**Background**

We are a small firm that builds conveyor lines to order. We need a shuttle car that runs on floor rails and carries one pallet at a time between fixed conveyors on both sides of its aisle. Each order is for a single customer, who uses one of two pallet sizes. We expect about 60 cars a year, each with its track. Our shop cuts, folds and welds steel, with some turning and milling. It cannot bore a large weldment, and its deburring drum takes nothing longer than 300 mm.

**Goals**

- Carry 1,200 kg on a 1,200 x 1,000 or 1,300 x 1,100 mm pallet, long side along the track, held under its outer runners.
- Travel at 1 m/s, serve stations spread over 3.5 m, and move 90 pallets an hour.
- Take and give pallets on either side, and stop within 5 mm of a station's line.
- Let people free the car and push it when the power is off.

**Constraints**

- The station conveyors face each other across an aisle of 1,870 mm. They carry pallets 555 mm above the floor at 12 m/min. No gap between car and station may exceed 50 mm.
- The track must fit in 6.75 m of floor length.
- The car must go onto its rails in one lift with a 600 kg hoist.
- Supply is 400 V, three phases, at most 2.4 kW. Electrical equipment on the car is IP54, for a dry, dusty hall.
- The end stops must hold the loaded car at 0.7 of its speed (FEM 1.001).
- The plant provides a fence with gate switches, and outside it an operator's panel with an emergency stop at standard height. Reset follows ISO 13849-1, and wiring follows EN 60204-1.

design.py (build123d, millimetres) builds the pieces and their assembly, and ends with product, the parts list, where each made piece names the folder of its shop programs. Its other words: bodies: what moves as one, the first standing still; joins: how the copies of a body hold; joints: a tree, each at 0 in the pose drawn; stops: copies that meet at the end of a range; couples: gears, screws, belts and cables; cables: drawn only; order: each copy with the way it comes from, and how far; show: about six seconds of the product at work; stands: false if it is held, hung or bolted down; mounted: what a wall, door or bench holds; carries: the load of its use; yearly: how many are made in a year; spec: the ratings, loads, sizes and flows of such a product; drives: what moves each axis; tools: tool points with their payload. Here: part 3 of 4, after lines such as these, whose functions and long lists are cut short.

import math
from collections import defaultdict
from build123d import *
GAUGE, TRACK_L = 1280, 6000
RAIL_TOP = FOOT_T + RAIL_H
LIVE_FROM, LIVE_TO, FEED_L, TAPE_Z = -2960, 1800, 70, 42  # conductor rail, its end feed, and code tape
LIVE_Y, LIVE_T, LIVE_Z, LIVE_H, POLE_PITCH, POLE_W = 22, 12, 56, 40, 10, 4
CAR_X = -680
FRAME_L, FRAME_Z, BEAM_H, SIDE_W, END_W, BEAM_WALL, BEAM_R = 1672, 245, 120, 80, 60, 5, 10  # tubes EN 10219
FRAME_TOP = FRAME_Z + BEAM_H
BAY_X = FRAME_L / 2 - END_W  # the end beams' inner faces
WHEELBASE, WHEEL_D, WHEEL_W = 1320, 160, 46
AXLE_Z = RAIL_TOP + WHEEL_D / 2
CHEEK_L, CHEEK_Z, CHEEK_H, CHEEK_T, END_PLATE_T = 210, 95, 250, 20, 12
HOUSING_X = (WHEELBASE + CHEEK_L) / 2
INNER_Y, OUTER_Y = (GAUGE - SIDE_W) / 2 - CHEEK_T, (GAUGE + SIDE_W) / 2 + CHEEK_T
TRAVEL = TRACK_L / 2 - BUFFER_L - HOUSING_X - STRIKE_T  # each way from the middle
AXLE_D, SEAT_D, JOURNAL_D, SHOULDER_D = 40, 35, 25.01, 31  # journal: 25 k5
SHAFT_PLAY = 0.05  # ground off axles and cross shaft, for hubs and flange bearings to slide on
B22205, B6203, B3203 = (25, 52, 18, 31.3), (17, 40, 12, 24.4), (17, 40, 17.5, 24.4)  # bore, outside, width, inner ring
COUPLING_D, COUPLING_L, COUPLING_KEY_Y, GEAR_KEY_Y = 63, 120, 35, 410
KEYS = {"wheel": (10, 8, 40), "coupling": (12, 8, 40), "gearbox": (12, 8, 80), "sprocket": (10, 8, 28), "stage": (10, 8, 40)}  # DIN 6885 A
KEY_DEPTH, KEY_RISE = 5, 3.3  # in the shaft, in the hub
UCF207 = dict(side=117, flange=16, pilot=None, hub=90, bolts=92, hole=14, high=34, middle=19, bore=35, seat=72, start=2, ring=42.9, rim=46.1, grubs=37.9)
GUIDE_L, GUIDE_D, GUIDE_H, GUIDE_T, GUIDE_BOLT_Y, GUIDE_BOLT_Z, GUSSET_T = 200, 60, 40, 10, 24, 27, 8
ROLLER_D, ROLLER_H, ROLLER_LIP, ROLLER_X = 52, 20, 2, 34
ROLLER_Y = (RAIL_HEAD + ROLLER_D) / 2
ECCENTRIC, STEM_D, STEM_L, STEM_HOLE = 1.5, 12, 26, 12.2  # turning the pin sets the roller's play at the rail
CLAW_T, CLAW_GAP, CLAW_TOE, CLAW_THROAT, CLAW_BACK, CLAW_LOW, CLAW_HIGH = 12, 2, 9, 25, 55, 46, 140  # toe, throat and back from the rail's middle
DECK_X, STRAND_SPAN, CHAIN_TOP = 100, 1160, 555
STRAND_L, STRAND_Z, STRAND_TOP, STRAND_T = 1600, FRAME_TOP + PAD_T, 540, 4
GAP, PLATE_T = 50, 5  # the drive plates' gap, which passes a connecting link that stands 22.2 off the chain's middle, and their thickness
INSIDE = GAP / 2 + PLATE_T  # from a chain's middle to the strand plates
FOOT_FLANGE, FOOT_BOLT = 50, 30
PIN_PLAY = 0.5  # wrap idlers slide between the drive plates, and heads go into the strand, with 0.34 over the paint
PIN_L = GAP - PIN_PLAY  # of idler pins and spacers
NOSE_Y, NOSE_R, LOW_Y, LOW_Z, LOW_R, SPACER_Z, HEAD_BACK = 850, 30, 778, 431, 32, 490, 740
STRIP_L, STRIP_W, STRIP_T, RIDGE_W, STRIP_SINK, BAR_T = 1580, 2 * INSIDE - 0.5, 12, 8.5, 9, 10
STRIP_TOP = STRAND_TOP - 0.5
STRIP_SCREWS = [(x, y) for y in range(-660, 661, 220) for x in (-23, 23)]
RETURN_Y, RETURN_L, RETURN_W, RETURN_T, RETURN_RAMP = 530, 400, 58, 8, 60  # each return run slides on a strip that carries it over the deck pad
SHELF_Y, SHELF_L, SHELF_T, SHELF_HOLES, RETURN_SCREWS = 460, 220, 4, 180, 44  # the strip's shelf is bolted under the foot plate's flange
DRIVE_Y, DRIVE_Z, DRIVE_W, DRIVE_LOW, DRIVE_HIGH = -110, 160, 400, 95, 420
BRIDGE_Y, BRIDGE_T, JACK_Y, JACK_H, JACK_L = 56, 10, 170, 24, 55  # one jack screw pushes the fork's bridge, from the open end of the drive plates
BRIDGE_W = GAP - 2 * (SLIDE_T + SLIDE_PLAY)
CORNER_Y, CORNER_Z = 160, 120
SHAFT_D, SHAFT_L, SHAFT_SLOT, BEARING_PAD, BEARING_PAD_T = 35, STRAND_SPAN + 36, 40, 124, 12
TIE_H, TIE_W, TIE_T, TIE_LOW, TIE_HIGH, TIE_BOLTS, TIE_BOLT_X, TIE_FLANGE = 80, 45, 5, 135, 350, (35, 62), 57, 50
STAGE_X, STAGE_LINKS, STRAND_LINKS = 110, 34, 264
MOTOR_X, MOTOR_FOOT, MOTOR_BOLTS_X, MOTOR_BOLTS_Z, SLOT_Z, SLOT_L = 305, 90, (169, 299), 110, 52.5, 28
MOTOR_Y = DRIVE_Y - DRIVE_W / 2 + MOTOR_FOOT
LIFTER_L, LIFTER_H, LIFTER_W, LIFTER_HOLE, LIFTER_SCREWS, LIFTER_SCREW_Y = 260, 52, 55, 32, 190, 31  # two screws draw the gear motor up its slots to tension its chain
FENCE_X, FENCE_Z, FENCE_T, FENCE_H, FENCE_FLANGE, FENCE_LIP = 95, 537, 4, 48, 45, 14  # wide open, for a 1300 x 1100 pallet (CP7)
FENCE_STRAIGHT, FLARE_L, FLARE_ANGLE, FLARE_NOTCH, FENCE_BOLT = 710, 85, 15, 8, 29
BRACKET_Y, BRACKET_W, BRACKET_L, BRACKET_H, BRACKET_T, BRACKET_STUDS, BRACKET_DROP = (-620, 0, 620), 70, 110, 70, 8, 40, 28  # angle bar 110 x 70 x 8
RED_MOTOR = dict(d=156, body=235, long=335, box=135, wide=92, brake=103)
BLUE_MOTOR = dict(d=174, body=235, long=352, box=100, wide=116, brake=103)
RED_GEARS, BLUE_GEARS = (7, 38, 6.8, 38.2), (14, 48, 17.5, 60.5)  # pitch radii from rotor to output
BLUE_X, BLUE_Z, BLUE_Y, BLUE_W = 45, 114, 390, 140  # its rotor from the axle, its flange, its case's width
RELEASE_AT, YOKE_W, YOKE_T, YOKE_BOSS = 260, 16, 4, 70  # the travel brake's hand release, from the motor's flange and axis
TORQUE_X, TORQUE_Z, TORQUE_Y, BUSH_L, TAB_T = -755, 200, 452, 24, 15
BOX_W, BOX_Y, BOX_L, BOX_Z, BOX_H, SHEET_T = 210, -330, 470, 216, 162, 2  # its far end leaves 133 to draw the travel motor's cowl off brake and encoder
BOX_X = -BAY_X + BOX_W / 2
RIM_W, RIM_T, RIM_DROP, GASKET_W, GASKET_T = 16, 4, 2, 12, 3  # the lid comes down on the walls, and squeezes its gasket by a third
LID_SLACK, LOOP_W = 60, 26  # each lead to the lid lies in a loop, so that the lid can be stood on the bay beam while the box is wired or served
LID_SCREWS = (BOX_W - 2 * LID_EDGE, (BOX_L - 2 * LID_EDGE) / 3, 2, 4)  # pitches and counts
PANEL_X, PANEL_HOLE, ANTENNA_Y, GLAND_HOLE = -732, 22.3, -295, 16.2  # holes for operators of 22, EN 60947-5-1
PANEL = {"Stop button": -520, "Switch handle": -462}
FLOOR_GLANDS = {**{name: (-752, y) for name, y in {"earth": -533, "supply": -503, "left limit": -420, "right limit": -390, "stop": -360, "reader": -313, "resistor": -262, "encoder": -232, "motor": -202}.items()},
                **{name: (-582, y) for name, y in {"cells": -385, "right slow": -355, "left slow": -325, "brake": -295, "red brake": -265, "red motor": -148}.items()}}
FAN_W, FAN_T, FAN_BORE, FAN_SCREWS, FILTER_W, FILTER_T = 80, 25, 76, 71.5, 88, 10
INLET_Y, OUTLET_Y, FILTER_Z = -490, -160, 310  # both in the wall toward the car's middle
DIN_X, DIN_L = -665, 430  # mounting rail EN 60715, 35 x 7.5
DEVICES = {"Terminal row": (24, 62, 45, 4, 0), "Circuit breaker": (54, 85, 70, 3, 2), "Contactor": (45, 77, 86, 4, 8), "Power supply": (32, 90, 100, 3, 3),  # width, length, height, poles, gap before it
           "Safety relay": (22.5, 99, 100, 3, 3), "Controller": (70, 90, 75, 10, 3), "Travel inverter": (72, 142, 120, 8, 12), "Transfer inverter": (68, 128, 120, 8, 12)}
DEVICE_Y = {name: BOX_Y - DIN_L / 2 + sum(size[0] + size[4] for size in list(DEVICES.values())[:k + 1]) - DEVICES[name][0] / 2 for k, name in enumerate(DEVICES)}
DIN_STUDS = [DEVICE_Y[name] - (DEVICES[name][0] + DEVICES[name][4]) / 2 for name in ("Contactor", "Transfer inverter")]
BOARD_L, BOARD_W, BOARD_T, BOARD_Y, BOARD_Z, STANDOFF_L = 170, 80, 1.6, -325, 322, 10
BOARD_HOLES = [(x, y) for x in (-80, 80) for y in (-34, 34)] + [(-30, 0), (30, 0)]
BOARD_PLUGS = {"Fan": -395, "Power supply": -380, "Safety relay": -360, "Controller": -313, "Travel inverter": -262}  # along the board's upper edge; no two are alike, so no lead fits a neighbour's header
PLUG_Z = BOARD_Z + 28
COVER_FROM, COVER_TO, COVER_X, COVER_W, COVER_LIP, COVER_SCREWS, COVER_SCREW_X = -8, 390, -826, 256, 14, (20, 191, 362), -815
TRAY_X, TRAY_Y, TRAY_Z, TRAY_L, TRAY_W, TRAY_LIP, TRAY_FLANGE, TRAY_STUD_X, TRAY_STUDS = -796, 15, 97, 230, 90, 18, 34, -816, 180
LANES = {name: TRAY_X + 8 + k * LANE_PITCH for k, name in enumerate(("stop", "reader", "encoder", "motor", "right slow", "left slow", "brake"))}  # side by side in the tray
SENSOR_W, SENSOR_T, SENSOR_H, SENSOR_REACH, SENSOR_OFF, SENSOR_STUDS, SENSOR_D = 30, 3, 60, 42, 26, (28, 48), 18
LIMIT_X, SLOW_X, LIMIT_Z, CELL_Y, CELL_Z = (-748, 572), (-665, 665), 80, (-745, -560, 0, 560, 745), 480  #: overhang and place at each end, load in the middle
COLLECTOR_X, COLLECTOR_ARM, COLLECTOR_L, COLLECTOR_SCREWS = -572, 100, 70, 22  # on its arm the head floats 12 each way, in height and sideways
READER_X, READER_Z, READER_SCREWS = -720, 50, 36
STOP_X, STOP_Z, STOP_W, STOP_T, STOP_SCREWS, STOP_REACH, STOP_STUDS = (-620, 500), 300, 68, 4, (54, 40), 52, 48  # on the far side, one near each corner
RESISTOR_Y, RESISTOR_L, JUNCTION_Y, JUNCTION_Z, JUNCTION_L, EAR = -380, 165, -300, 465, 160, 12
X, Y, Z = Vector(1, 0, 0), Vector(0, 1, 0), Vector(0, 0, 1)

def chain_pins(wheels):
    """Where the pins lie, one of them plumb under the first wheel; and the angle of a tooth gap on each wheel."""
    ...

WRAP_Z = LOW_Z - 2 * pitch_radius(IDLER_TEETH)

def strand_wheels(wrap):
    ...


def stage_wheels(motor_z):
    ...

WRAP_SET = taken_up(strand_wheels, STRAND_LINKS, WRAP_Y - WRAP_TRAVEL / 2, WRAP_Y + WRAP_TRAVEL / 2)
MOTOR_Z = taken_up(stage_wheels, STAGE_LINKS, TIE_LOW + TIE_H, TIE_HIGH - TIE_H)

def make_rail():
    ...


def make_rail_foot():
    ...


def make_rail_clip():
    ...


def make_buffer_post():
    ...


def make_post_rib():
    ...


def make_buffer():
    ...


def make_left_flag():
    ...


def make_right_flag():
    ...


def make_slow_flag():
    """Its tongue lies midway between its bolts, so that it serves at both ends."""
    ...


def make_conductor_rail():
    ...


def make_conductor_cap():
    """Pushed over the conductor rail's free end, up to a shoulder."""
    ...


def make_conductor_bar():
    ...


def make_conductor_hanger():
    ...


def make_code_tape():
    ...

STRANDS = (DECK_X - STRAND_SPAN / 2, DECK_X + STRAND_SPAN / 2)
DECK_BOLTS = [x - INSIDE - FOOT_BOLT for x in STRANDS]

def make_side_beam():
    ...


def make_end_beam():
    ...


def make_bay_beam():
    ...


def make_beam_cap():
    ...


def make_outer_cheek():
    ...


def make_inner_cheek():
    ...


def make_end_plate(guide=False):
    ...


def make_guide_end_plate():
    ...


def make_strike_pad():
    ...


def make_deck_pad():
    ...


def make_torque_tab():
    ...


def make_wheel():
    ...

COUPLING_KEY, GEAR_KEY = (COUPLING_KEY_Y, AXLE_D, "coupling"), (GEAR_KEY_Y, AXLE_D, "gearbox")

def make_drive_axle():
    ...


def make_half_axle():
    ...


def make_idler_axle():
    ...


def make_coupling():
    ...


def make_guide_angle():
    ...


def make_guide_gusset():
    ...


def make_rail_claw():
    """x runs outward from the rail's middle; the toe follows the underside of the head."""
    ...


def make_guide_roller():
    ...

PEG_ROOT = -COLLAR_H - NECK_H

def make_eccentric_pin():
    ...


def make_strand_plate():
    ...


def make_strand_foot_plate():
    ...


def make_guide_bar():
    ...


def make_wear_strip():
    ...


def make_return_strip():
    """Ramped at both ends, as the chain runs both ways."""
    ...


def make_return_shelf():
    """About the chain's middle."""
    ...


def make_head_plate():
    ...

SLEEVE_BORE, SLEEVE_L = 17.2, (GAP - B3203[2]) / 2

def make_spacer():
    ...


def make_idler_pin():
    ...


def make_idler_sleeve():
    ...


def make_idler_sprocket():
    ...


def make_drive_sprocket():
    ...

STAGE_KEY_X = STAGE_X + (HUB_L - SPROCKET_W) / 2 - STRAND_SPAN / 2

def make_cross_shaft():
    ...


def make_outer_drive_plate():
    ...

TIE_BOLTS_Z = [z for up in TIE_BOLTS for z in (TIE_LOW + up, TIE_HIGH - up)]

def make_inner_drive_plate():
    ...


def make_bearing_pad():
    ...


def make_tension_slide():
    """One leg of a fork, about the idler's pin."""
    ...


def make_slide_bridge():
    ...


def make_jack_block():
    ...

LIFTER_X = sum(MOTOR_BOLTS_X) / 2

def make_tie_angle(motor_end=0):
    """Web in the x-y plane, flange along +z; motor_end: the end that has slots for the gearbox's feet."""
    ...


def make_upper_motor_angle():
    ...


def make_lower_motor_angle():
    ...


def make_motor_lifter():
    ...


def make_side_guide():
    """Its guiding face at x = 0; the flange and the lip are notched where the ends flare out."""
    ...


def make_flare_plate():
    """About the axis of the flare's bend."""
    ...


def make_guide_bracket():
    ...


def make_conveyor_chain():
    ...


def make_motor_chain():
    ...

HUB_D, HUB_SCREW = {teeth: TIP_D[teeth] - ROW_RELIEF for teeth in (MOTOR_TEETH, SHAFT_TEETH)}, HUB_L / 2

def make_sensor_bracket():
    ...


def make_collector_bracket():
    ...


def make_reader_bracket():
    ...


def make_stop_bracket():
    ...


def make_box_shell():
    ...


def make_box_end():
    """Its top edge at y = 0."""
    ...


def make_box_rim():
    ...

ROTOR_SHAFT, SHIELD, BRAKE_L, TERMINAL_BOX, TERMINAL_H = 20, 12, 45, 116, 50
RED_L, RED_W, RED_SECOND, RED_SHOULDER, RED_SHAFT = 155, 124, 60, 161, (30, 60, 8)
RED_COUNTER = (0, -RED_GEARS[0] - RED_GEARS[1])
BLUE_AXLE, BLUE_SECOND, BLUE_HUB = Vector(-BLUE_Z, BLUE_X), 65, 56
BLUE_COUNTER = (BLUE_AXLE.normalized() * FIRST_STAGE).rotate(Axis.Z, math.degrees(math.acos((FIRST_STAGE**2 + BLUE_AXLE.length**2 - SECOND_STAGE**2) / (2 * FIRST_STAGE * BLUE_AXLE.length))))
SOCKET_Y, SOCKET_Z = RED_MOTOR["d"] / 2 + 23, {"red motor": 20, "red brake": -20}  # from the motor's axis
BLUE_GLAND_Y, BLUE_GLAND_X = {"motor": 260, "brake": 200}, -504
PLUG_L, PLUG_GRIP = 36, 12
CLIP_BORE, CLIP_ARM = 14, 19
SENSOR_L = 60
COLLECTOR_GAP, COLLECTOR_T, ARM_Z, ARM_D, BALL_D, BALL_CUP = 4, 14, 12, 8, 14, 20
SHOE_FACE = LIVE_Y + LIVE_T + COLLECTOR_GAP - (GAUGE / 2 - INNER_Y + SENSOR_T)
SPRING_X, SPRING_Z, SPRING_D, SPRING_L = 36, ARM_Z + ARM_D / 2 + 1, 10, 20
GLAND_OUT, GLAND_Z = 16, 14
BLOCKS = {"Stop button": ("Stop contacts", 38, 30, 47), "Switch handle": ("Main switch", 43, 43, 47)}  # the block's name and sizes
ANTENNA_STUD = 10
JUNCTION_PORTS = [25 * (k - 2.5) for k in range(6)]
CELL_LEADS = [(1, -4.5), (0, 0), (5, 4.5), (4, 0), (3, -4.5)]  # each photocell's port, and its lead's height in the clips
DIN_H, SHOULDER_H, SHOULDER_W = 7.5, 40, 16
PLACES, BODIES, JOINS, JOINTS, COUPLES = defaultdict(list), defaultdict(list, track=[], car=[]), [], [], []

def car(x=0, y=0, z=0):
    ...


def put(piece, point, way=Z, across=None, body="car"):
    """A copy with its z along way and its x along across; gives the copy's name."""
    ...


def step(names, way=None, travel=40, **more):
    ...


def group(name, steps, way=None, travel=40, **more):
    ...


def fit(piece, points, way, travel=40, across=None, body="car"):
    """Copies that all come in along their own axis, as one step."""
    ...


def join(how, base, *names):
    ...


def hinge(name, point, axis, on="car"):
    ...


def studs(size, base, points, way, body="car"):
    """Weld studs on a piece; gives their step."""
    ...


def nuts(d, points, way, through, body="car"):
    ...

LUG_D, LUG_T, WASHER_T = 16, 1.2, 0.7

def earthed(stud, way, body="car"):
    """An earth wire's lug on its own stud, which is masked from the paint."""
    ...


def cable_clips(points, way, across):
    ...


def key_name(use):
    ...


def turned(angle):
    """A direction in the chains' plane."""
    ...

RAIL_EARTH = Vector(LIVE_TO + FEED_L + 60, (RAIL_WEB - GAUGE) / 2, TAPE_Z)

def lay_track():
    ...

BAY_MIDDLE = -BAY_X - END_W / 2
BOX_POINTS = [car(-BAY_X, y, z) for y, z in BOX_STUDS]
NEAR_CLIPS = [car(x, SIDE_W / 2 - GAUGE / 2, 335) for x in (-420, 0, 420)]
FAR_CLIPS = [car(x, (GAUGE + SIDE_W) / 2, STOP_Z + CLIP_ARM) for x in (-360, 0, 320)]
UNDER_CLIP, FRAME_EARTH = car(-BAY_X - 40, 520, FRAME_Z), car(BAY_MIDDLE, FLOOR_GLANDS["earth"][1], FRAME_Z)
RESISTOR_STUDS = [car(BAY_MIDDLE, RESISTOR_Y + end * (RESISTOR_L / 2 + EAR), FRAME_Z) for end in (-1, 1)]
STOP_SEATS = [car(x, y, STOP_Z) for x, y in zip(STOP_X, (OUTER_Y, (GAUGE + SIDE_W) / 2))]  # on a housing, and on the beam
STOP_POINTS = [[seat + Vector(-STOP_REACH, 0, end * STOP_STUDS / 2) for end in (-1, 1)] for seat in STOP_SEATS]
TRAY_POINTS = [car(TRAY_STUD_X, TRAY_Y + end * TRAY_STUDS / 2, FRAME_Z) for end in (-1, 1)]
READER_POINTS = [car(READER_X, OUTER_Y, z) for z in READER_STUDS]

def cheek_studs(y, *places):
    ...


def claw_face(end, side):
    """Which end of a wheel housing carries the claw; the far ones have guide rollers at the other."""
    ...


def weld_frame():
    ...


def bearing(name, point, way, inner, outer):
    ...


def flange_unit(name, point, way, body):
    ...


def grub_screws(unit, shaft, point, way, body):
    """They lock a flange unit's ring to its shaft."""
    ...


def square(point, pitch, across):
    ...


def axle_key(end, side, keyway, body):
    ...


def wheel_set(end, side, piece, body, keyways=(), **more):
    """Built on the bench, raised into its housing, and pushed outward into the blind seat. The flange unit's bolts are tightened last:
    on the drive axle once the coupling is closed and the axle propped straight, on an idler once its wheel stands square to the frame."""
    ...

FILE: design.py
def gear_motor(name, flange, way, across, counter, output, gears, output_body, turn, terminals=1):
    """The parts of one gear motor, and the joints and gear stages inside it; terminals: -1 turns the terminal box to the other side."""
    plane = Plane(flange, across, way)
    counter, output = plane.from_local_coords(counter), plane.from_local_coords(output)
    fixed = [put(f"{name} {part}", flange, way, across) for part in ("gearbox", "stator", "brake", "cowl")] + [put(f"{name} {part}", flange, way, across * terminals) for part in ("motor housing", "terminal lid")]
    axis = Vector([abs(v) for v in way])
    rotor = put(name + " rotor", flange, way, across, hinge(name.lower() + " rotor", flange, axis))
    shaft = put(name + " countershaft", counter, way, across, hinge(name.lower() + " countershaft", counter, axis))
    hub = put(name + " output", output, way, turn, output_body)
    COUPLES.append({"follows": name.lower() + " countershaft", "drive": output_body, "ratio": -gears[3] / gears[2], "between": [shaft, hub], "unit": True})
    COUPLES.append({"follows": name.lower() + " rotor", "drive": name.lower() + " countershaft", "ratio": -gears[1] / gears[0], "between": [rotor, shaft], "unit": True})
    return [*fixed, rotor, shaft, hub]


def rolls_on(body, wheel, rail):
    COUPLES.append({"follows": body, "drive": "travel", "friction": True, "between": [wheel, rail]})


def running_gear():
    x = -WHEELBASE / 2
    axle = hinge("drive axle", car(x, 0, AXLE_Z), Y)
    steps, wheel = wheel_set(-1, 1, "Drive axle", axle, [GEAR_KEY])
    rolls_on(axle, wheel, "Rail-2")
    flange, bush = car(x + BLUE_X, BLUE_Y, AXLE_Z + BLUE_Z), car(TORQUE_X, TORQUE_Y, TORQUE_Z)
    drive = gear_motor("Travel", flange, -Y, Z, BLUE_COUNTER, BLUE_AXLE, BLUE_GEARS, axle, -Z, -1) + [put("Travel encoder", flange, -Y, Z), put("Release yoke", flange, -Y, Z), put("Torque bush", bush, -Y), put("Torque sleeve", bush, -Y)]
    coupling = put("Coupling", car(x, 0, AXLE_Z), Y, -Z, axle)
    on_key = AXLE_Z - AXLE_D / 2 - KEYS["coupling"][1] + KEY_DEPTH - 8
    steps += [step(drive, path=[(0, -BLUE_Y - BLUE_W - 10, 0), (0, 0, -300)]), fit("Bolt M12x40", [bush - Y * BUSH_L], -Y, 45), fit("Set screw M8x8", [car(x, BLUE_Y - 10, on_key)], -Z, 20, body=axle),
              step(axle_key(-1, 1, COUPLING_KEY, axle), -Z, 20), step(coupling, -Y, 90),
              *wheel_set(-1, -1, "Half axle", axle, [COUPLING_KEY], aside={coupling: (0, 72, 0)})[0],
              fit("Set screw M8x8", [car(x, side * COUPLING_KEY_Y, on_key) for side in (-1, 1)], -Z, 20, body=axle)]
    for side, name, rail in ((-1, "near idler wheel", "Rail-1"), (1, "far idler wheel", "Rail-2")):
        more, wheel = wheel_set(1, side, "Idler axle", hinge(name, car(-x, side * GAUGE / 2, AXLE_Z), Y))
        steps += more
        rolls_on(name, wheel, rail)
    return steps


def guide_rollers(end):
    out, heel = X * end, car(end * HOUSING_X, GAUGE / 2, CHEEK_Z)
    angle = put("Guide angle", heel, Z, -Y * end)
    gussets = [put("Guide gusset", heel + (out + Z) * GUIDE_T + Y * (side * (GUIDE_L / 2 - 10) + end * GUSSET_T / 2), -Y * end, out) for side in (-1, 1)]
    steps = [*group(angle, [step(angle), step(join("weld", angle, *gussets), Z)], out), fit("Bolt M12x25", [heel + out * GUIDE_T + Y * side * GUIDE_BOLT_Y + Z * GUIDE_BOLT_Z for side in (-1, 1)], out)]
    for side in (-1, 1):
        stem = heel + out * ROLLER_X + Y * side * ROLLER_Y
        top = stem + out * ECCENTRIC + Z * PEG_ROOT
        middle = top + Z * (ROLLER_LIP - ROLLER_H / 2)
        body = hinge(f"guide roller {len(PLACES['Guide roller']) + 1}", middle, Z)
        pin, roller = put("Eccentric pin", stem, Z, out), put("Guide roller", middle, -Z, body=body)
        rings, under = bearing("Roller bearing", top, -Z, "car", body), top - Z * B6203[2]
        clips = [join("snap", roller, put("Circlip 40", under, -Z, body=body)), join("snap", pin, put("Circlip 17", under, -Z))]
        join("press", roller, rings[1])
        steps += [*group(roller, [step(roller), step(rings, -Z, 25), step(clips[0], -Z, 15), step(pin, Z, 25), step(clips[1], -Z, 15)], -Z), nuts(12, [stem], Z, GUIDE_T)]
    return steps


def claws():
    """Hooked under the rails' heads from outside, once the car stands on them."""
    steps = []
    for end, side in ((end, side) for side in (-1, 1) for end in (-1, 1)):
        face = claw_face(end, side)
        heel = car(end * WHEELBASE / 2 + face * CHEEK_L / 2, side * GAUGE / 2)
        steps += [step(put("Rail claw", heel + X * (face - side) * CLAW_T / 2, X * side, Y * side), Y * side, 110),
                  fit("Bolt M12x25", [heel + Vector(face * CLAW_T, a * GUIDE_BOLT_Y, CHEEK_Z + GUIDE_BOLT_Z) for a in (-1, 1)], X * face)]
    return steps


def idler(centre, way, phase, chain, driver, fork=()):
    """way: toward the plate on which pin and sleeve bear."""
    body = hinge(f"idler {len(PLACES['Idler sprocket']) + 1}", centre, X)
    sprocket, pin = put("Idler sprocket", centre, way, turned(phase), body), put("Idler pin", centre + way * PIN_PLAY / 2, way)
    rings = bearing("Idler bearing", centre - way * B3203[2] / 2, way, "car", body)
    clip, sleeve = put("Circlip 40", centre + way * B3203[2] / 2, way, body=body), put("Idler sleeve", centre + way * (GAP - SLEEVE_L) / 2, way)
    join("press", sprocket, rings[1])
    join("snap", sprocket, clip)
    COUPLES.append({"follows": body, "drive": "transfer", "between": [sprocket, driver], "belt": chain, **({"crossed": True} if centre.Z < STRAND_Z else {})})
    return sprocket, [step(sprocket), step(rings, way, 30), step(clip, way, 15), *fork, step(pin, -way, GAP + 5), step(sleeve, way, 25)]


def tension_fork(centre, end):
    bridge = put("Slide bridge", centre + Y * end * BRIDGE_Y, -Y * end, X)
    legs = [put("Tension slide", centre + X * face * BRIDGE_W / 2, X * face, Y * end) for face in (-1, 1)]
    join("weld", bridge, *legs)
    return group(bridge, [step(bridge), *[step(leg, X * face, 20) for leg, face in zip(legs, (-1, 1))]], Y * end, 70)


def through_both(piece, points, half):
    """A screw from each side of a strand."""
    return [fit(piece, [point + X * side * half for point in points], X * side) for side in (-1, 1)]


def return_guide(x, end):
    """The strip is screwed to its shelf on the bench; both then go up into the strand."""
    middle = car(x, end * SHELF_Y, STRAND_Z)
    shelf, holes = put("Return shelf", middle - Z * SHELF_T, Z, X), [middle + Y * a * SHELF_HOLES / 2 for a in (-1, 1)]
    bolts = [hole - X * (INSIDE + FOOT_BOLT) for hole in holes]
    bench = [step(shelf), fit("Return strip", [car(x, end * RETURN_Y, STRAND_Z)], Z, across=Y * end), fit("Return screw", [hole + Vector(a * RETURN_SCREWS / 2, 0, RETURN_T) for hole in holes for a in (-1, 1)], Z)]
    return [*group(shelf, bench, -Z), fit("Bolt M8x20", [bolt + Z * STRAND_T for bolt in bolts], Z), nuts(8, bolts, -Z, SHELF_T)]


def bracket_studs(x, side):
    return [car(x + side * (INSIDE + STRAND_T), y + a * BRACKET_STUDS / 2, FENCE_Z - BRACKET_DROP) for y in BRACKET_Y for a in (-1, 1)]


HEAD_X = -PIN_PLAY / 2  # a head lies against the foot plate
CELL_FACE = STRANDS[1] - INSIDE - STRAND_T
CELL_STUDS = [car(CELL_FACE, y, CELL_Z - z) for y in CELL_Y for z in SENSOR_STUDS]
PLATE_CLIP = car(STRANDS[0] - INSIDE, 0, 169)
CELL_CLIPS = [car(CELL_FACE, y, 425) for y in (-460, -120, 170, 460)]
JUNCTION_STUDS = [car(CELL_FACE, JUNCTION_Y + end * (JUNCTION_L / 2 + EAR), JUNCTION_Z) for end in (-1, 1)]

def strand(number):
    """One strand on the bench; side: where its outer face looks."""
    x, side = STRANDS[number - 1], 2 * number - 3
    at = lambda across, y=0, z=0: car(x + across, y, z)
    foot, plate = put("Strand foot plate", at(-INSIDE), -X, -Y), put("Strand plate", at(INSIDE), X, Y)
    bar = put("Guide bar", at(0, 0, STRIP_TOP - STRIP_T - BAR_T), Z, Y)
    drive = {side: put("Outer drive plate" if side > 0 else "Bay drive plate", at(side * GAP / 2, DRIVE_Y), X * side, Y * side), -side: put("Inner drive plate", at(-side * GAP / 2, DRIVE_Y), -X * side, -Y * side)}
    pad = put("Bearing pad", at(-side * INSIDE, DRIVE_Y, DRIVE_Z), -X * side, -Y * side)
    join("weld", foot, bar, drive[-1])
    join("weld", plate, bar, drive[1])
    steps = [step(foot), step(bar, X), step(plate, X), step(drive.values(), -Z, 60), step(join("weld", drive[-side], pad), -X * side)]
    for end in (-1, 1):
        block = put("Jack block", at(0, DRIVE_Y + end * JACK_Y, WRAP_Z), Y * end, X)
        join("weld", block, *drive.values())
        steps.append(step(block, Y * end))
    steps.append(studs("M8x20", foot if side < 0 else plate, bracket_studs(x, side), X * side))
    steps.append(studs("M6x12", foot, CELL_STUDS + JUNCTION_STUDS + CELL_CLIPS, -X) if side > 0 else studs("M6x12", drive[-1], [PLATE_CLIP], -X))
    for end in (-1, 1):
        steps.append(step([put("Head plate", at(HEAD_X + face * (PIN_L + PLATE_T) / 2 - end * PLATE_T / 2), X * end, Y * end) for face in (-1, 1)], Y * end, 160))
        steps += [step(put("Spacer", at(HEAD_X, end * LOW_Y, SPACER_Z), X), Y * end, 120), *through_both("Bolt M8x25", [at(0, end * LOW_Y, SPACER_Z)], INSIDE + STRAND_T)]
    wheels = strand_wheels(WRAP_SET)
    for (y, z, _, _), phase in list(zip(wheels, chain_pins(wheels)[1]))[1:]:
        centre, end = at(0, y, z), math.copysign(1, y - DRIVE_Y)
        name, bench = idler(centre, -X * side if z == WRAP_Z else -X, phase, f"Conveyor chain-{number}", f"Drive sprocket-{number}", tension_fork(centre, end) if z == WRAP_Z else ())
        if z == WRAP_Z:
            steps += [*group(name, bench, path=[(0, 0, -WRAP_Z + DRIVE_LOW - 50)]), fit("Shoulder screw", [centre + X * side * (GAP / 2 - PIN_PLAY)], X * side), fit("Bolt M8x20", [centre - X * side * INSIDE], -X * side),
                      fit("Locknut M8", [at(0, DRIVE_Y + end * (JACK_Y + BRIDGE_T), z)], Y * end), fit("Jack screw", [centre + Y * end * (BRIDGE_Y + JACK_L)], Y * end, JACK_L + 10)]
        elif z == LOW_Z:
            steps += [*group(name, bench, -Z, 100), *through_both("Bolt M8x25", [centre], INSIDE + STRAND_T)]
        else:
            steps += [*group(name, bench, Y * end, 100), *through_both("Bolt M8x20", [centre + X * HEAD_X], PIN_L / 2 + PLATE_T)]
    corners = [at(0, DRIVE_Y + end * CORNER_Y, CORNER_Z) for end in (-1, 1)]
    steps += [step([put("Spacer", point - X * side * PIN_PLAY / 2, X) for point in corners], -Z), *through_both("Bolt M8x20", corners, INSIDE)]
    steps += [fit("Wear strip", [at(0, 0, STRIP_TOP - STRIP_T)], Z, across=Y), fit("Strip screw", [at(-a, y, STRIP_TOP) for a, y in STRIP_SCREWS], Z), *return_guide(x, -1), *return_guide(x, 1)]
    return steps + (cable_clips([PLATE_CLIP], -X, Y) if side < 0 else [])


def cross_shaft():
    along = lambda x: car(DECK_X + x, DRIVE_Y, DRIVE_Z)
    body, on_key = hinge("transfer", along(0), X), Z * (SHAFT_D / 2 - KEY_DEPTH + KEYS["sprocket"][1])
    shaft, stage = put("Cross shaft", along(0), X, -Z, body), STAGE_X - STRAND_SPAN / 2
    key = lambda x, use: step(put(key_name(use), along(x) - Z * (SHAFT_D / 2 - KEY_DEPTH), -Z, X, body), -Z, 20)
    bench = [step(shaft), key(STAGE_KEY_X, "stage"), step(put("Shaft sprocket", along(stage), X, -Z, body), -X, 170), fit("Set screw M6x10", [along(stage + HUB_SCREW) - on_key - Z * 10], -Z, body=body)]
    bolts = []
    for side in (-1, 1):
        face = along(side * (STRAND_SPAN / 2 - INSIDE - BEARING_PAD_T))
        unit = flange_unit("Shaft unit", face, -X * side, body)
        bench += [step(unit, X * side, 120), key(side * STRAND_SPAN / 2, "sprocket"), step(put("Drive sprocket", along(side * STRAND_SPAN / 2), X, -Z, body), X * side, 50),
                  fit("Set screw M6x10", [along(side * STRAND_SPAN / 2) - on_key - Z * 10], -Z, body=body)]
        for point in square(face - X * side * UCF207["flange"], UCF207["bolts"], Y):
            bolts.append(step(put("Bolt M12x30", point, -X * side), path=[(-side * 31, 0, 0), (0, 1.5 * (point.Y - DRIVE_Y), 0), (0, 0, -200)]))
        bolts += grub_screws(UCF207, SHAFT_D - SHAFT_PLAY, face, -X * side, body)
    return group(shaft, bench, -Z, 160) + bolts


ANGLE_CLIPS = [car(x, DRIVE_Y + DRIVE_W / 2 + TIE_T, 200) for x in (-330, -230)]


def tie_angles():
    steps = []
    for side, names in ((-1, ("Lower motor angle", "Upper motor angle")), (1, ("Tie angle", "Tie angle"))):
        y = DRIVE_Y + side * DRIVE_W / 2
        holes = [car(DECK_X + end * (STRAND_SPAN / 2 - TIE_BOLT_X), y, z) for end in (-1, 1) for z in TIE_BOLTS_Z]
        lower, upper = (put(name, car(DECK_X, y, z), Y * side, -X * side * up) for name, z, up in zip(names, (TIE_LOW, TIE_HIGH), (1, -1)))
        steps += group(lower, [step(lower), studs("M6x12", lower, ANGLE_CLIPS, Y)], Y) if side > 0 else [step(lower, -Y)]
        steps += [step(upper, Y * side), fit("Bolt M8x20", [hole + Y * side * TIE_T for hole in holes], Y * side), nuts(8, holes, -Y * side, PLATE_T)]
    return steps + cable_clips(ANGLE_CLIPS, Y, X)


PLUGS = {name: Vector(STRANDS[0] + MOTOR_X + RED_MOTOR["box"] - 20, MOTOR_Y + SOCKET_Y, MOTOR_Z + z) for name, z in SOCKET_Z.items()}


def conveyor_drive():
    at = lambda x, y=MOTOR_Y, z=MOTOR_Z: car(STRANDS[0] + x, y, z)
    body, turn = hinge("transfer output", at(MOTOR_X), X), turned(chain_pins(stage_wheels(MOTOR_Z))[1][1])
    COUPLES.append({"follows": body, "drive": "transfer", "between": ["Motor sprocket-1", "Shaft sprocket-1"], "belt": "Motor chain-1"})
    bench = [step(gear_motor("Transfer", at(MOTOR_X), X, -Z, RED_COUNTER, (0, 0), RED_GEARS, body, turn)), step(put("Motor sprocket", at(STAGE_X), X, turn, body), -X, 60),
             fit("Set screw M6x10", [at(STAGE_X + HUB_SCREW) + turn * (RED_SHAFT[0] / 2 + 3 + 10)], turn, body=body)]
    web, high = DRIVE_Y - DRIVE_W / 2 - TIE_T, MOTOR_Z + MOTOR_BOLTS_Z / 2
    lifting = lambda z: [at(LIFTER_X + end * LIFTER_SCREWS / 2, web + TIE_T - LIFTER_SCREW_Y, z) for end in (-1, 1)]
    return [*group("conveyor gear motor", bench, Z, 400), step(put("Motor lifter", at(LIFTER_X, web, high + LIFTER_HOLE), -Y, -X), -Y),
            fit("Bolt M10x20", [at(x, web, high - MOTOR_BOLTS_Z) for x in MOTOR_BOLTS_X], -Y), fit("Bolt M10x25", [at(x, web - TIE_T, high) for x in MOTOR_BOLTS_X], -Y),
            fit("Bolt M6x40", lifting(TIE_HIGH), Z, 50), nuts(6, lifting(high + LIFTER_HOLE), -Z, TIE_T), step([put(plug, car(*PLUGS[lead]), -X) for plug, lead in (("Motor plug", "red motor"), ("Brake plug", "red brake"))], -X, 20),
            step(put("Motor chain", at(STAGE_X, 0, 0), X, Y), in_place="threaded"), step([put("Conveyor chain", car(x), X, Y) for x in STRANDS], in_place="threaded")]


def side_guides():
    steps = []
    for x, side in zip(STRANDS, (-1, 1)):
        out = X * side
        bolts = [car(x + side * (FENCE_X + FENCE_BOLT), y, FENCE_Z) for y in BRACKET_Y]
        guide = put("Side guide", car(x + side * FENCE_X, 0, FENCE_Z), Z, out)
        plates = [put("Flare plate", car(x + side * (FENCE_X + 2 * FENCE_T), end * FENCE_STRAIGHT, FENCE_Z), -Z, out.rotate(Axis.Z, -side * end * FLARE_ANGLE / 2)) for end in (-1, 1)]
        steps += [fit("Guide bracket", [car(x + side * (INSIDE + STRAND_T), y, FENCE_Z) for y in BRACKET_Y], out, across=-Y * side), nuts(8, bracket_studs(x, side), out, BRACKET_T),
                  *group(guide, [step(guide), step(join("weld", guide, *plates), -Z)], Z), fit("Bolt M8x25", [bolt + Z * FENCE_T for bolt in bolts], Z), nuts(8, bolts, -Z, BRACKET_T)]
    return steps


FLOOR_Z, LID_Z, WALL_X = BOX_Z + SHEET_T, BOX_Z + BOX_H, -BAY_X + BOX_W
BOX_EARTH, LID_EARTH = car(-724, -480, FLOOR_Z), car(-625, -515, LID_Z)


def air_filter(y):
    seat = car(WALL_X, y, FILTER_Z)
    return [step([put(part, seat, X, Y) for part in ("Filter guard", "Filter mat")], X), fit("Screw M4x20", square(seat + X * FILTER_T, FAN_SCREWS, Y), X)]


def box_lid():
    """With the emergency stop, the main switch and the radio's antenna."""
    lid, antenna = put("Box lid", car(BOX_X, BOX_Y, LID_Z), Z, X), car(PANEL_X, ANTENNA_Y, LID_Z)
    bench = [step(lid), studs("M6x12", lid, [LID_EARTH], -Z), *earthed(LID_EARTH, -Z), fit("Antenna", [antenna + Z * SHEET_T], Z), fit("Gland locknut", [antenna], -Z)]
    for name, y in PANEL.items():
        bench += [fit(name, [car(PANEL_X, y, LID_Z + SHEET_T)], Z, across=X), step(put(BLOCKS[name][0], car(PANEL_X, y, LID_Z), Z, X), -Z)]
    return [*group(lid, bench, Z, 60), fit("Lid screw", [car(BOX_X, BOX_Y, LID_Z + SHEET_T) + place.position for place in GridLocations(*LID_SCREWS)], Z)]


def control_box():
    shell, rim = put("Box shell", car(BOX_X, BOX_Y, BOX_Z), Z, X), put("Box rim", car(BOX_X, BOX_Y, LID_Z - RIM_DROP - RIM_T), Z, X)
    ends = [put("Box end", car(BOX_X, BOX_Y + end * (BOX_L / 2 - SHEET_T), LID_Z), Y * end, X * end) for end in (-1, 1)]
    rail_studs, posts = [car(DIN_X, y, FLOOR_Z) for y in DIN_STUDS], [car(WALL_X, BOARD_Y + x, BOARD_Z + y) for x, y in BOARD_HOLES]
    inlet, outlet = (car(WALL_X - SHEET_T, y, FILTER_Z) for y in (INLET_Y, OUTLET_Y))
    past_rim = lambda off: dict(path=[off, (0, 0, BOX_H)])
    join("weld", rim, shell, *ends)
    bench = [step(shell), studs("M5x10", shell, rail_studs, Z), studs("M6x12", shell, [BOX_EARTH], Z), step(rim, Z), *[step(join("weld", shell, part), Y * end) for part, end in zip(ends, (-1, 1))],
             step(join("press", shell, *[put("Clinch nut", point, -X) for point in square(outlet, FAN_SCREWS, Y)]), **past_rim((-25, 0, 0))), step(join("press", shell, *[put("Stand-off", post, -X) for post in posts]), X, 15)]
    for side in (-1, 1):
        points = [car(x, y, BOX_Z) for x, y in FLOOR_GLANDS.values() if (x - BOX_X) * side > 0]
        bench += [fit("Cable gland", points, -Z, 15), step([put("Gland locknut", point + Z * SHEET_T, Z, Y) for point in points], path=[(0, 0, 20), (-side * 20, 0, 0), (0, 0, BOX_H)])]
    rail = put("Mounting rail", car(DIN_X, BOX_Y, FLOOR_Z), Z, X)
    devices = join("snap", rail, *[put(name, car(DIN_X, y, FLOOR_Z + DIN_H), Z, X) for name, y in DEVICE_Y.items()])
    bench += [step(put("Interface board", car(WALL_X - STANDOFF_L, BOARD_Y, BOARD_Z), -X, -Y), **past_rim((-25, 0, 0))),
              step([put("Board screw", post - X * (STANDOFF_L + BOARD_T), -X) for post in posts], **past_rim((-25, 0, 0))), *earthed(BOX_EARTH, Z), step(rail, Z, 200), nuts(5, rail_studs, Z, 1),
              step([put(part, inlet, -X, Y) for part in ("Fan frame", "Fan rotor")], **past_rim((-25, 0, 0))), *air_filter(INLET_Y), *air_filter(OUTLET_Y),
              step(join("glue", rim, put("Lid gasket", car(BOX_X, BOX_Y, LID_Z - RIM_DROP), Z, X)), Z)]
    return [*group("control box", bench, path=[(20, 0, 0), (0, 0, 250)]), nuts(8, BOX_POINTS, X, SHEET_T), step(devices, Z, 180), *box_lid()]


def sensor(piece, corner, out, look):
    """A barrel sensor between two nuts on its bracket, which stands on a face that looks along out."""
    point = corner + out * SENSOR_OFF
    return [step(put("Sensor bracket", corner, out, out.cross(look)), out), nuts(6, [corner - look * z for z in SENSOR_STUDS], out, SENSOR_T),
            step(put("Sensor nut", point - look * SENSOR_T, -look), out), step(put(piece, point + look * (25 if look == Z else 41), look), look, SENSOR_L), fit("Sensor nut", [point], look, 50)]


def bracketed(bracket, unit, screws, stud_points, way, thick=SENSOR_T, reach=()):
    """A unit that is screwed to its bracket on the bench; the bracket then goes onto its studs. reach: the way out from the studs' ends, where they lie under the car."""
    fixing = [put("Nut M6", point + way * thick, way) for point in stud_points]
    return [*group(bracket, [step(bracket), *unit, screws], way), step(fixing, path=[tuple(way * 25), *reach]) if reach else step(fixing, way, 25)]


def stop_stations():
    steps = []
    for seat, points in zip(STOP_SEATS, STOP_POINTS):
        screws = [seat + Vector(a * STOP_SCREWS[0] / 2, 0, b * STOP_SCREWS[1] / 2) for a in (-1, 1) for b in (-1, 1)]
        steps += bracketed(put("Stop bracket", seat, Y, X), [step([put(part, seat + Y * STOP_T, Y, X) for part in ("Stop box", "Stop head")], Y)], fit("Stop screw", screws, -Y), points, Y, STOP_T)
    return steps


def bay_fittings():
    return [step(put("Cable tray", car(TRAY_X, TRAY_Y, TRAY_Z), Z, X), -Z), nuts(6, TRAY_POINTS, -Z, SHEET_T),
            fit("Braking resistor", [car(BAY_MIDDLE, RESISTOR_Y, FRAME_Z)], -Z, across=Y), nuts(6, RESISTOR_STUDS, -Z, 3), *earthed(FRAME_EARTH, -Z),
            *cable_clips(NEAR_CLIPS + FAR_CLIPS, Y, X), *cable_clips([UNDER_CLIP], -Z, Y)]


def drive_cover():
    return [step(put("Drive cover", car(COVER_X, 0, FRAME_TOP), Z, X), path=[(0, 0, 5), (-COVER_W - 20, 0, 0)]), fit("Lid screw", [car(COVER_SCREW_X, y, FRAME_TOP + SHEET_T) for y in COVER_SCREWS], Z),
            fit("Release lever", [car(BLUE_X - WHEELBASE / 2, BLUE_Y - RELEASE_AT, AXLE_Z + BLUE_Z)], Z, 60)]


def deck_sensors():
    return [s for y in CELL_Y for s in sensor("Photocell", car(CELL_FACE, y, CELL_Z), -X, Z)] + [fit("Junction box", [car(CELL_FACE, JUNCTION_Y, JUNCTION_Z)], -X, across=-Y), nuts(6, JUNCTION_STUDS, -X, 3), *cable_clips(CELL_CLIPS, -X, Y)]


def track_sensors():
    window, base = car(READER_X, OUTER_Y + SENSOR_T, READER_Z), car(COLLECTOR_X, SENSOR_T - INNER_Y, LIVE_Z)
    collector = [put(part, base, Y, -X) for part in ("Collector base", "Collector arm", "Collector")] + [put("Collector spring", base + Vector(-SPRING_X, SPRING_Z, 0), Y)]
    return [*[s for x in LIMIT_X for s in sensor("Limit sensor", car(x, -INNER_Y, LIMIT_Z), Y, -Z)], *[s for x in SLOW_X for s in sensor("Slow sensor", car(x, OUTER_Y, LIMIT_Z), Y, -Z)],
            *bracketed(put("Reader bracket", car(READER_X, OUTER_Y), Y, -X), [fit("Code reader", [window], Y, across=-X)],
                       fit("Screw M4x10", [window + Vector(a * READER_SCREWS / 2, -SENSOR_T, 24) for a in (-1, 1)], -Y), READER_POINTS, Y),
            *bracketed(put("Collector bracket", car(COLLECTOR_X, SENSOR_T - INNER_Y), -Y, X), [step(collector, Y)],
                       fit("Screw M4x10", [base + Vector(0, -SENSOR_T, a * COLLECTOR_SCREWS / 2) for a in (-1, 1)], -Y), cheek_studs(-INNER_Y, COLLECTOR_X), Y, reach=[(150, 0, 0), (0, -250, 0)])]


JOINTS.append({"name": "travel", "type": "slide", "on": "track", "moves": "car", "at": tuple(car(0, GAUGE / 2, RAIL_TOP)), "axis": (1, 0, 0), "range": [-TRAVEL - CAR_X, TRAVEL - CAR_X], "lifts_off": True})
DECK = [*group("left strand", strand(1)), *group("right strand", strand(2), X, 100), *tie_angles(), *cross_shaft(), *conveyor_drive()]
CAR = [*group("frame", weld_frame()), *running_gear(), *bay_fittings(), *guide_rollers(-1), *guide_rollers(1), *control_box(), *group("deck", DECK, Z, 320),
       fit("Bolt M12x20", [car(x, side * GAUGE / 2, STRAND_Z + STRAND_T) for x in DECK_BOLTS for side in (-1, 1)], Z), *side_guides(), *deck_sensors(), *stop_stations(), *drive_cover()]
ORDER = [*lay_track(), *group("car", CAR, Z, 250), *claws(), *track_sensors()]


# ================================================================ cables
def cable(d, finish, *corners, on="car"):
    """A cable through these corners, bent at a little over three diameters."""
    points, through = [car(*corner) if on == "car" else Vector(corner) for corner in corners], []
    ways = [(b - a).normalized() for a, b in zip(points, points[1:])]
    for point, before, after in zip(points[1:], ways, ways[1:]):
        reach = 3.2 * d * math.tan(math.radians(before.get_angle(after) / 2))
        through += [(point - before * reach, before), (point + after * reach, after)]
    return {"d": d, "finish": finish, "through": [[on, tuple(point), tuple(way)] for point, way in [(points[0], ways[0]), *through, (points[-1], ways[-1])]]}


GREY_CABLE, BLACK_CABLE, BLUE_WIRE, EARTH_WIRE = "grey plastic", "black plastic", "dark blue plastic", "green plastic"
BOARD_FACE, BOARD_EDGE = WALL_X - STANDOFF_L - BOARD_T, BOARD_Z - BOARD_W / 2


def top_of(name, x=0, y=0):
    return DIN_X + x, DEVICE_Y[name] + y, FLOOR_Z + DIN_H + DEVICES[name][2]


def down_to(name, z, x=0, y=0):
    end = top_of(name, x, y)
    return [(*end[:2], z), end]


def wire(finish, lane, start, end, off=(0, 0)):
    arch = max(top_of(start)[2], top_of(end)[2]) + 16
    return cable(4, finish, *down_to(start, arch, lane, off[0])[::-1], *down_to(end, arch, lane, off[1]))


def into(name, gland, z, up=300):
    """From under a gland up to a unit's terminals: into the side of a tall one, onto the top of a low one."""
    (x, y), (wide, long, high, _, _) = FLOOR_GLANDS[gland], DEVICES[name]
    side = math.copysign(1, x - DIN_X)
    if high < 90:
        return [(x, y, z), (x, y, top_of(name)[2] + 32), *down_to(name, top_of(name)[2] + 32, 8 * side)]
    face = DIN_X + side * (long / 2 - SHOULDER_W)
    return [(x, y, z), (x, y, up), *([(face, y, up)] if abs(y - DEVICE_Y[name]) < wide / 2 else [(face + 20 * side, DEVICE_Y[name], up), (face, DEVICE_Y[name], up)])]


def to_board(gland, z):
    x, y = FLOOR_GLANDS[gland]
    return [(x, y, z), (x, y, BOARD_EDGE + 2)]


def from_board(name, lane):
    y, arch = BOARD_PLUGS[name], top_of(name)[2] + 16
    start = down_to(name, max(arch, PLUG_Z), lane, y - DEVICE_Y[name])[::-1]
    return cable(4, BLUE_WIRE, *start, *[(BOARD_FACE - 38, y, arch), (BOARD_FACE - 18, y, PLUG_Z)] * (arch > PLUG_Z), (BOARD_FACE - 8, y, PLUG_Z))


def in_tray(name, d, start, end):
    """Along a lane of the tray, from y = start to y = end; gives the two corners and their height."""
    z = TRAY_Z + SHEET_T + d / 2
    return [(LANES[name], start, z), (LANES[name], end, z)], z


def earth_wires():
    """From the terminals to box, lid and frame, and from the track's end feed to its rail."""
    (x, y), reach = FLOOR_GLANDS["earth"], DEVICES["Terminal row"][1] / 2 - SHOULDER_W / 2
    box, lid, frame = (stud - car() for stud in (BOX_EARTH, LID_EARTH, FRAME_EARTH))
    terminal = lambda side, along, z: [(DIN_X + side * reach, DEVICE_Y["Terminal row"] + along, height) for height in (z, FLOOR_Z + DIN_H + SHOULDER_H)]
    rim, rail, feed = LUG_D / 2, RAIL_EARTH + Y * 2, Vector(LIVE_TO + FEED_L, LIVE_Y + LIVE_T / 2 - GAUGE / 2, RAIL_EARTH.Z)
    return [cable(4, EARTH_WIRE, (box.X, box.Y - rim, box.Z + 2), (box.X, box.Y - 44, box.Z + 8), (box.X, box.Y - 44, 282), *terminal(-1, 9, 282)),
            cable(4, EARTH_WIRE, (lid.X, lid.Y + rim, lid.Z - 2), (lid.X, lid.Y + 2 * LID_SLACK, lid.Z - 8), (lid.X, lid.Y + 2 * LID_SLACK, 320), *terminal(1, 0, 320)),
            cable(4, EARTH_WIRE, (frame.X + rim, y, frame.Z - 2), (frame.X + 22, y, frame.Z - 8), (frame.X + 22, y, 160), (x, y, 160), (x, y, 282), *terminal(-1, -9, 282)),
            cable(4, EARTH_WIRE, feed, feed + X * 15, rail - X * (rim + 12), rail - X * rim, on="track")]


def travel_cables():
    """Supply, travel motor and braking resistor."""
    head, resistor_x, resistor_y = COLLECTOR_X - COLLECTOR_ARM - 22, BAY_MIDDLE - 15, FLOOR_GLANDS["resistor"][1]
    shaft_end = (BLUE_X - WHEELBASE / 2 - 29, BLUE_Y - BLUE_MOTOR["long"] + 17, AXLE_Z + BLUE_Z)
    gland = lambda name, z: [(BLUE_GLAND_X, BLUE_GLAND_Y[name], height) for height in (AXLE_Z + BLUE_Z - TERMINAL_BOX / 2 - 20, z)]
    (motor, motor_z), (brake, brake_z) = in_tray("motor", 9, BLUE_GLAND_Y["motor"], -100), in_tray("brake", 5, BLUE_GLAND_Y["brake"], FLOOR_GLANDS["brake"][1])
    encoder, encoder_z = in_tray("encoder", 6, shaft_end[1], -200)
    return [cable(9, BLACK_CABLE, (head, SENSOR_T - INNER_Y + SHOE_FACE + COLLECTOR_T, LIVE_Z), (head, FLOOR_GLANDS["supply"][1], LIVE_Z), *into("Terminal row", "supply", LIVE_Z)),  # a fine-stranded lead, free to follow the head
            cable(9, GREY_CABLE, *gland("motor", motor_z), motor[0], *into("Travel inverter", "motor", motor_z)),
            cable(5, GREY_CABLE, *gland("brake", brake_z), *brake, *to_board("brake", brake_z)),
            cable(6, GREY_CABLE, shaft_end, (LANES["encoder"], *shaft_end[1:]), *encoder, *into("Travel inverter", "encoder", encoder_z)),
            cable(5, BLACK_CABLE, (resistor_x, RESISTOR_Y + RESISTOR_L / 2, 232), (resistor_x, resistor_y, 232), (resistor_x, resistor_y, 150), *into("Travel inverter", "resistor", 150))]


def transfer_cables():
    """From the red motor's plugs out between the far angles, and in clips round the drive plates: nowhere near a chain."""
    angle, plate = ANGLE_CLIPS[0] - car() + Vector(0, 8.5, -CLIP_ARM), PLATE_CLIP - car() - Vector(8.5, 0, CLIP_ARM)

    def lead(name, up):
        start, z, low = PLUGS[name] - X * (PLUG_L - PLUG_GRIP), angle.Z + up, plate.Z + up
        return [tuple(start), (start.X - 32, start.Y, start.Z), (start.X - 32, angle.Y + 30, MOTOR_Z + 3 * up), (-190, angle.Y, z), (-360, angle.Y, z), (-410, angle.Y + 30, z), (plate.X, angle.Y + 30, low)], low

    (motor, motor_z), (brake, brake_z) = lead("red motor", 2.4), lead("red brake", -4.6)
    return [cable(9, GREY_CABLE, *motor, (plate.X, FLOOR_GLANDS["red motor"][1], motor_z), *into("Transfer inverter", "red motor", motor_z)),
            cable(4, GREY_CABLE, *brake, (plate.X, -220, brake_z), *to_board("red brake", brake_z))]


def near_cables():
    """Final limits and photocells."""
    cell_x, limit_y, limit_z = CELL_FACE - SENSOR_OFF, SENSOR_OFF - INNER_Y, LIMIT_Z + 19
    beam_y, clip_z = SIDE_W / 2 - GAUGE / 2 + 8.5, NEAR_CLIPS[0].Z - CLIP_ARM

    def cell_lead(y, port, up):
        """From a photocell through the clips on the strand to the junction box."""
        end, z, clip_x = JUNCTION_Y + JUNCTION_PORTS[port], CELL_CLIPS[0].Z - CLIP_ARM + up, CELL_FACE - 8.5
        aside = math.copysign(60, end - y)
        return cable(4, BLACK_CABLE, (cell_x, y, CELL_Z + 25 - SENSOR_L), (cell_x, y, z), (clip_x, y + aside, z), (clip_x, end - aside, z), (cell_x, end, z), (cell_x, end, JUNCTION_Z - 21))
    return [cable(4, BLACK_CABLE, (LIMIT_X[0], limit_y, limit_z), (LIMIT_X[0], limit_y, 125), (-725, -495, 125), *into("Safety relay", "left limit", 125, 280)),
            cable(4, BLACK_CABLE, (LIMIT_X[1], limit_y, limit_z), (LIMIT_X[1], limit_y, 305), (530, limit_y, 305), (480, beam_y, clip_z - 3.5), (-470, beam_y, clip_z - 3.5), (-470, -430, 120), *into("Safety relay", "right limit", 120, 295)),
            cable(7, BLACK_CABLE, (cell_x, JUNCTION_Y - JUNCTION_L / 2, JUNCTION_Z), (cell_x, -430, JUNCTION_Z), (560, -430, JUNCTION_Z), (560, -430, 335), (490, beam_y, clip_z + 2.5), (-510, beam_y, clip_z + 2.5), (-510, -430, 145), *to_board("cells", 145)),
            *[cell_lead(y, *lead) for y, lead in zip(CELL_Y, CELL_LEADS)]]


def far_cables():
    """Both stop stations in series, the slow-down sensors and the reader: behind the far beam, under the bay beam, and through the tray."""
    beam_y, slow_y, slow_z, ends = FAR_CLIPS[0].Y + 8.5, OUTER_Y + SENSOR_OFF, LIMIT_Z + 19, STOP_W / 2 + GLAND_OUT
    left, right = (seat - car() + Y * (STOP_T + GLAND_Z) for seat in STOP_SEATS)

    def to_tray(name, d, y, aside, up, end):
        x, z, (lane, low) = -BAY_X - 40 + CLIP_ARM + aside, FRAME_Z - 8.5 + up, in_tray(name, d, 150, end)
        return [(x, y, z), (x, 420, z), *lane], low

    (stop, stop_z), (reader, reader_z) = to_tray("stop", 5, left.Y, -4.3, 0, -320), to_tray("reader", 6, OUTER_Y + 28, 0, -3.8, -280)
    (left_slow, low), (right_slow, _) = (to_tray(name, 4, y, aside, up, FLOOR_GLANDS[name][1]) for name, y, aside, up in (("left slow", OUTER_Y + 8, 4.7, 0), ("right slow", OUTER_Y + 16, 1, 4.6)))
    return [cable(5, GREY_CABLE, tuple(right - X * ends), (right.X - 70, right.Y, STOP_Z), (360, beam_y, STOP_Z + 3), (-400, beam_y, STOP_Z + 3), (left.X + 90, left.Y, STOP_Z), tuple(left + X * ends)),
            cable(5, GREY_CABLE, tuple(left - X * ends), (stop[0][0], left.Y, STOP_Z), *stop, *into("Safety relay", "stop", stop_z, 310)),
            cable(6, GREY_CABLE, (READER_X, OUTER_Y + 28, READER_Z + 48), (READER_X, OUTER_Y + 28, reader[0][2]), *reader, *into("Controller", "reader", reader_z)),
            cable(4, BLACK_CABLE, (SLOW_X[0], slow_y, slow_z), (SLOW_X[0], slow_y, 180), (SLOW_X[0], *left_slow[0][1:]), *left_slow, *to_board("left slow", low)),
            cable(4, BLACK_CABLE, (SLOW_X[1], slow_y, slow_z), (SLOW_X[1], slow_y, 250), (430, slow_y, 250), (350, beam_y, STOP_Z - 3), (-390, beam_y, STOP_Z - 3), (-520, *right_slow[0][1:]), *right_slow, *to_board("right slow", low))]


def looped(start, z):
    """From a part on the lid down into a loop, and up again to z."""
    x, y, _ = start
    return [start, (x, y, z - LID_SLACK), (x + LOOP_W, y, z - LID_SLACK), (x + LOOP_W, y, z)]

def box_wires():
    feed, load = (looped((PANEL_X - 12, PANEL["Switch handle"] + y, LID_Z - BLOCKS["Switch handle"][3]), 315) for y in (-12, 12))
    contacts, bight = (PANEL_X + BLOCKS["Stop button"][1] / 2, PANEL["Stop button"]), PANEL["Stop button"] - LID_SLACK / 2
    fan, (stop_x, stop_z) = (BOARD_FACE - 8, INLET_Y + FAN_W / 2, FILTER_Z + 25), (16, 356)
    stop = [(x, y, stop_z) for x, y in (contacts, (contacts[0] + LOOP_W / 2, contacts[1]), (contacts[0] + LOOP_W / 2, bight), (DIN_X + stop_x, bight))]
    return [cable(4, BLACK_CABLE, *feed, *down_to("Terminal row", feed[-1][2], 8, 4)), cable(4, BLACK_CABLE, *load, *down_to("Circuit breaker", load[-1][2], -14)),
            wire(BLACK_CABLE, -18, "Circuit breaker", "Contactor", (20, -8)), wire(BLACK_CABLE, -18, "Contactor", "Travel inverter", (8, -15)), wire(BLACK_CABLE, -18, "Travel inverter", "Transfer inverter", (15, 0)),
            wire(BLACK_CABLE, -9, "Circuit breaker", "Power supply", (20, -6)), wire(BLUE_WIRE, -9, "Power supply", "Controller", (6, -20)), wire(BLUE_WIRE, 9, "Power supply", "Safety relay", (-6, 0)), wire(BLUE_WIRE, 0, "Contactor", "Safety relay"),
            wire(BLUE_WIRE, -27, "Safety relay", "Travel inverter", (0, -15)), wire(BLUE_WIRE, -27, "Travel inverter", "Transfer inverter", (15, 0)),  # safe torque off
            wire(GREY_CABLE, 9, "Controller", "Travel inverter", (20, -15)), wire(GREY_CABLE, 9, "Travel inverter", "Transfer inverter", (15, 0)),
            cable(4, BLUE_WIRE, *stop, *down_to("Safety relay", stop_z, stop_x, -5)),
            wire(BLUE_WIRE, -18, "Controller", "Safety relay", (-15, 0)),  # reset, override and overspeed trip; the relay's state comes back
            cable(3, BLACK_CABLE, *looped((PANEL_X, ANTENNA_Y, LID_Z + SHEET_T - ANTENNA_STUD), 345), *down_to("Controller", 345, -9, ANTENNA_Y - DEVICE_Y["Controller"])),
            cable(3, BLACK_CABLE, fan, (fan[0], fan[1] + 12, fan[2]), (fan[0] - 22, BOARD_PLUGS["Fan"] - 20, PLUG_Z), (fan[0] - 22, BOARD_PLUGS["Fan"], PLUG_Z), (fan[0], BOARD_PLUGS["Fan"], PLUG_Z)),
            from_board("Power supply", 24), from_board("Safety relay", 24), from_board("Controller", 24), from_board("Travel inverter", 30)]


def copies(piece, shape):
    return [place * shape for place in PLACES[piece]]


if __name__ == "__main__":
    assembly = Compound(children=[
        *copies("Rail", make_rail()),  # Rail
        *copies("Rail foot", make_rail_foot()),  # Rail foot
        *copies("Rail clip", make_rail_clip()),  # Rail clip
        *copies("Buffer post", make_buffer_post()),  # Buffer post
        *copies("Post rib", make_post_rib()),  # Post rib
        *copies("Buffer", make_buffer()),  # Buffer
        *copies("Left flag", make_left_flag()),  # Left flag
        *copies("Right flag", make_right_flag()),  # Right flag
        *copies("Slow flag", make_slow_flag()),  # Slow flag
        *copies("Conductor rail", make_conductor_rail()),  # Conductor rail
        *copies("Conductor cap", make_conductor_cap()),  # Conductor cap
        *copies("Conductor bar", make_conductor_bar()),  # Conductor bar
        *copies("Conductor hanger", make_conductor_hanger()),  # Conductor hanger
        *copies("Code tape", make_code_tape()),  # Code tape
        *copies("Side beam", make_side_beam()),  # Side beam
        *copies("End beam", make_end_beam()),  # End beam
        *copies("Bay beam", make_bay_beam()),  # Bay beam
        *copies("Beam cap", make_beam_cap()),  # Beam cap
        *copies("Outer cheek", make_outer_cheek()),  # Outer cheek
        *copies("Inner cheek", make_inner_cheek()),  # Inner cheek
        *copies("End plate", make_end_plate()),  # End plate
        *copies("Guide end plate", make_guide_end_plate()),  # Guide end plate
        *copies("Strike pad", make_strike_pad()),  # Strike pad
        *copies("Deck pad", make_deck_pad()),  # Deck pad
        *copies("Torque tab", make_torque_tab()),  # Torque tab
        *copies("Wheel", make_wheel()),  # Wheel
        *copies("Drive axle", make_drive_axle()),  # Drive axle
        *copies("Half axle", make_half_axle()),  # Half axle
        *copies("Idler axle", make_idler_axle()),  # Idler axle
        *copies("Coupling", make_coupling()),  # Coupling
        *copies("Guide angle", make_guide_angle()),  # Guide angle
        *copies("Guide gusset", make_guide_gusset()),  # Guide gusset
        *copies("Rail claw", make_rail_claw()),  # Rail claw
        *copies("Guide roller", make_guide_roller()),  # Guide roller
        *copies("Eccentric pin", make_eccentric_pin()),  # Eccentric pin
        *copies("Strand plate", make_strand_plate()),  # Strand plate
        *copies("Strand foot plate", make_strand_foot_plate()),  # Strand foot plate
        *copies("Guide bar", make_guide_bar()),  # Guide bar
        *copies("Wear strip", make_wear_strip()),  # Wear strip
        *copies("Return strip", make_return_strip()),  # Return strip
        *copies("Return shelf", make_return_shelf()),  # Return shelf
        *copies("Head plate", make_head_plate()),  # Head plate
        *copies("Spacer", make_spacer()),  # Spacer
        *copies("Idler pin", make_idler_pin()),  # Idler pin
        *copies("Idler sleeve", make_idler_sleeve()),  # Idler sleeve
        *copies("Idler sprocket", make_idler_sprocket()),  # Idler sprocket
        *copies("Drive sprocket", make_drive_sprocket()),  # Drive sprocket
        *copies("Cross shaft", make_cross_shaft()),  # Cross shaft
        *copies("Outer drive plate", make_outer_drive_plate()),  # Outer drive plate
        *copies("Inner drive plate", make_inner_drive_plate()),  # Inner drive plate
        *copies("Bearing pad", make_bearing_pad()),  # Bearing pad
        *copies("Tension slide", make_tension_slide()),  # Tension slide
        *copies("Slide bridge", make_slide_bridge()),  # Slide bridge
        *copies("Jack block", make_jack_block()),  # Jack block
        *copies("Tie angle", make_tie_angle()),  # Tie angle
        *copies("Upper motor angle", make_upper_motor_angle()),  # Upper motor angle
        *copies("Lower motor angle", make_lower_motor_angle()),  # Lower motor angle
        *copies("Motor lifter", make_motor_lifter()),  # Motor lifter
        *copies("Side guide", make_side_guide()),  # Side guide
        *copies("Flare plate", make_flare_plate()),  # Flare plate
        *copies("Guide bracket", make_guide_bracket()),  # Guide bracket
        *copies("Conveyor chain", make_conveyor_chain()),  # Conveyor chain
        *copies("Motor chain", make_motor_chain()),  # Motor chain
        *copies("Sensor bracket", make_sensor_bracket()),  # Sensor bracket
        *copies("Collector bracket", make_collector_bracket()),  # Collector bracket
        *copies("Reader bracket", make_reader_bracket()),  # Reader bracket
        *copies("Stop bracket", make_stop_bracket()),  # Stop bracket
        *copies("Box shell", make_box_shell()),  # Box shell
        *copies("Box end", make_box_end()),  # Box end
        *copies("Box rim", make_box_rim()),  # Box rim
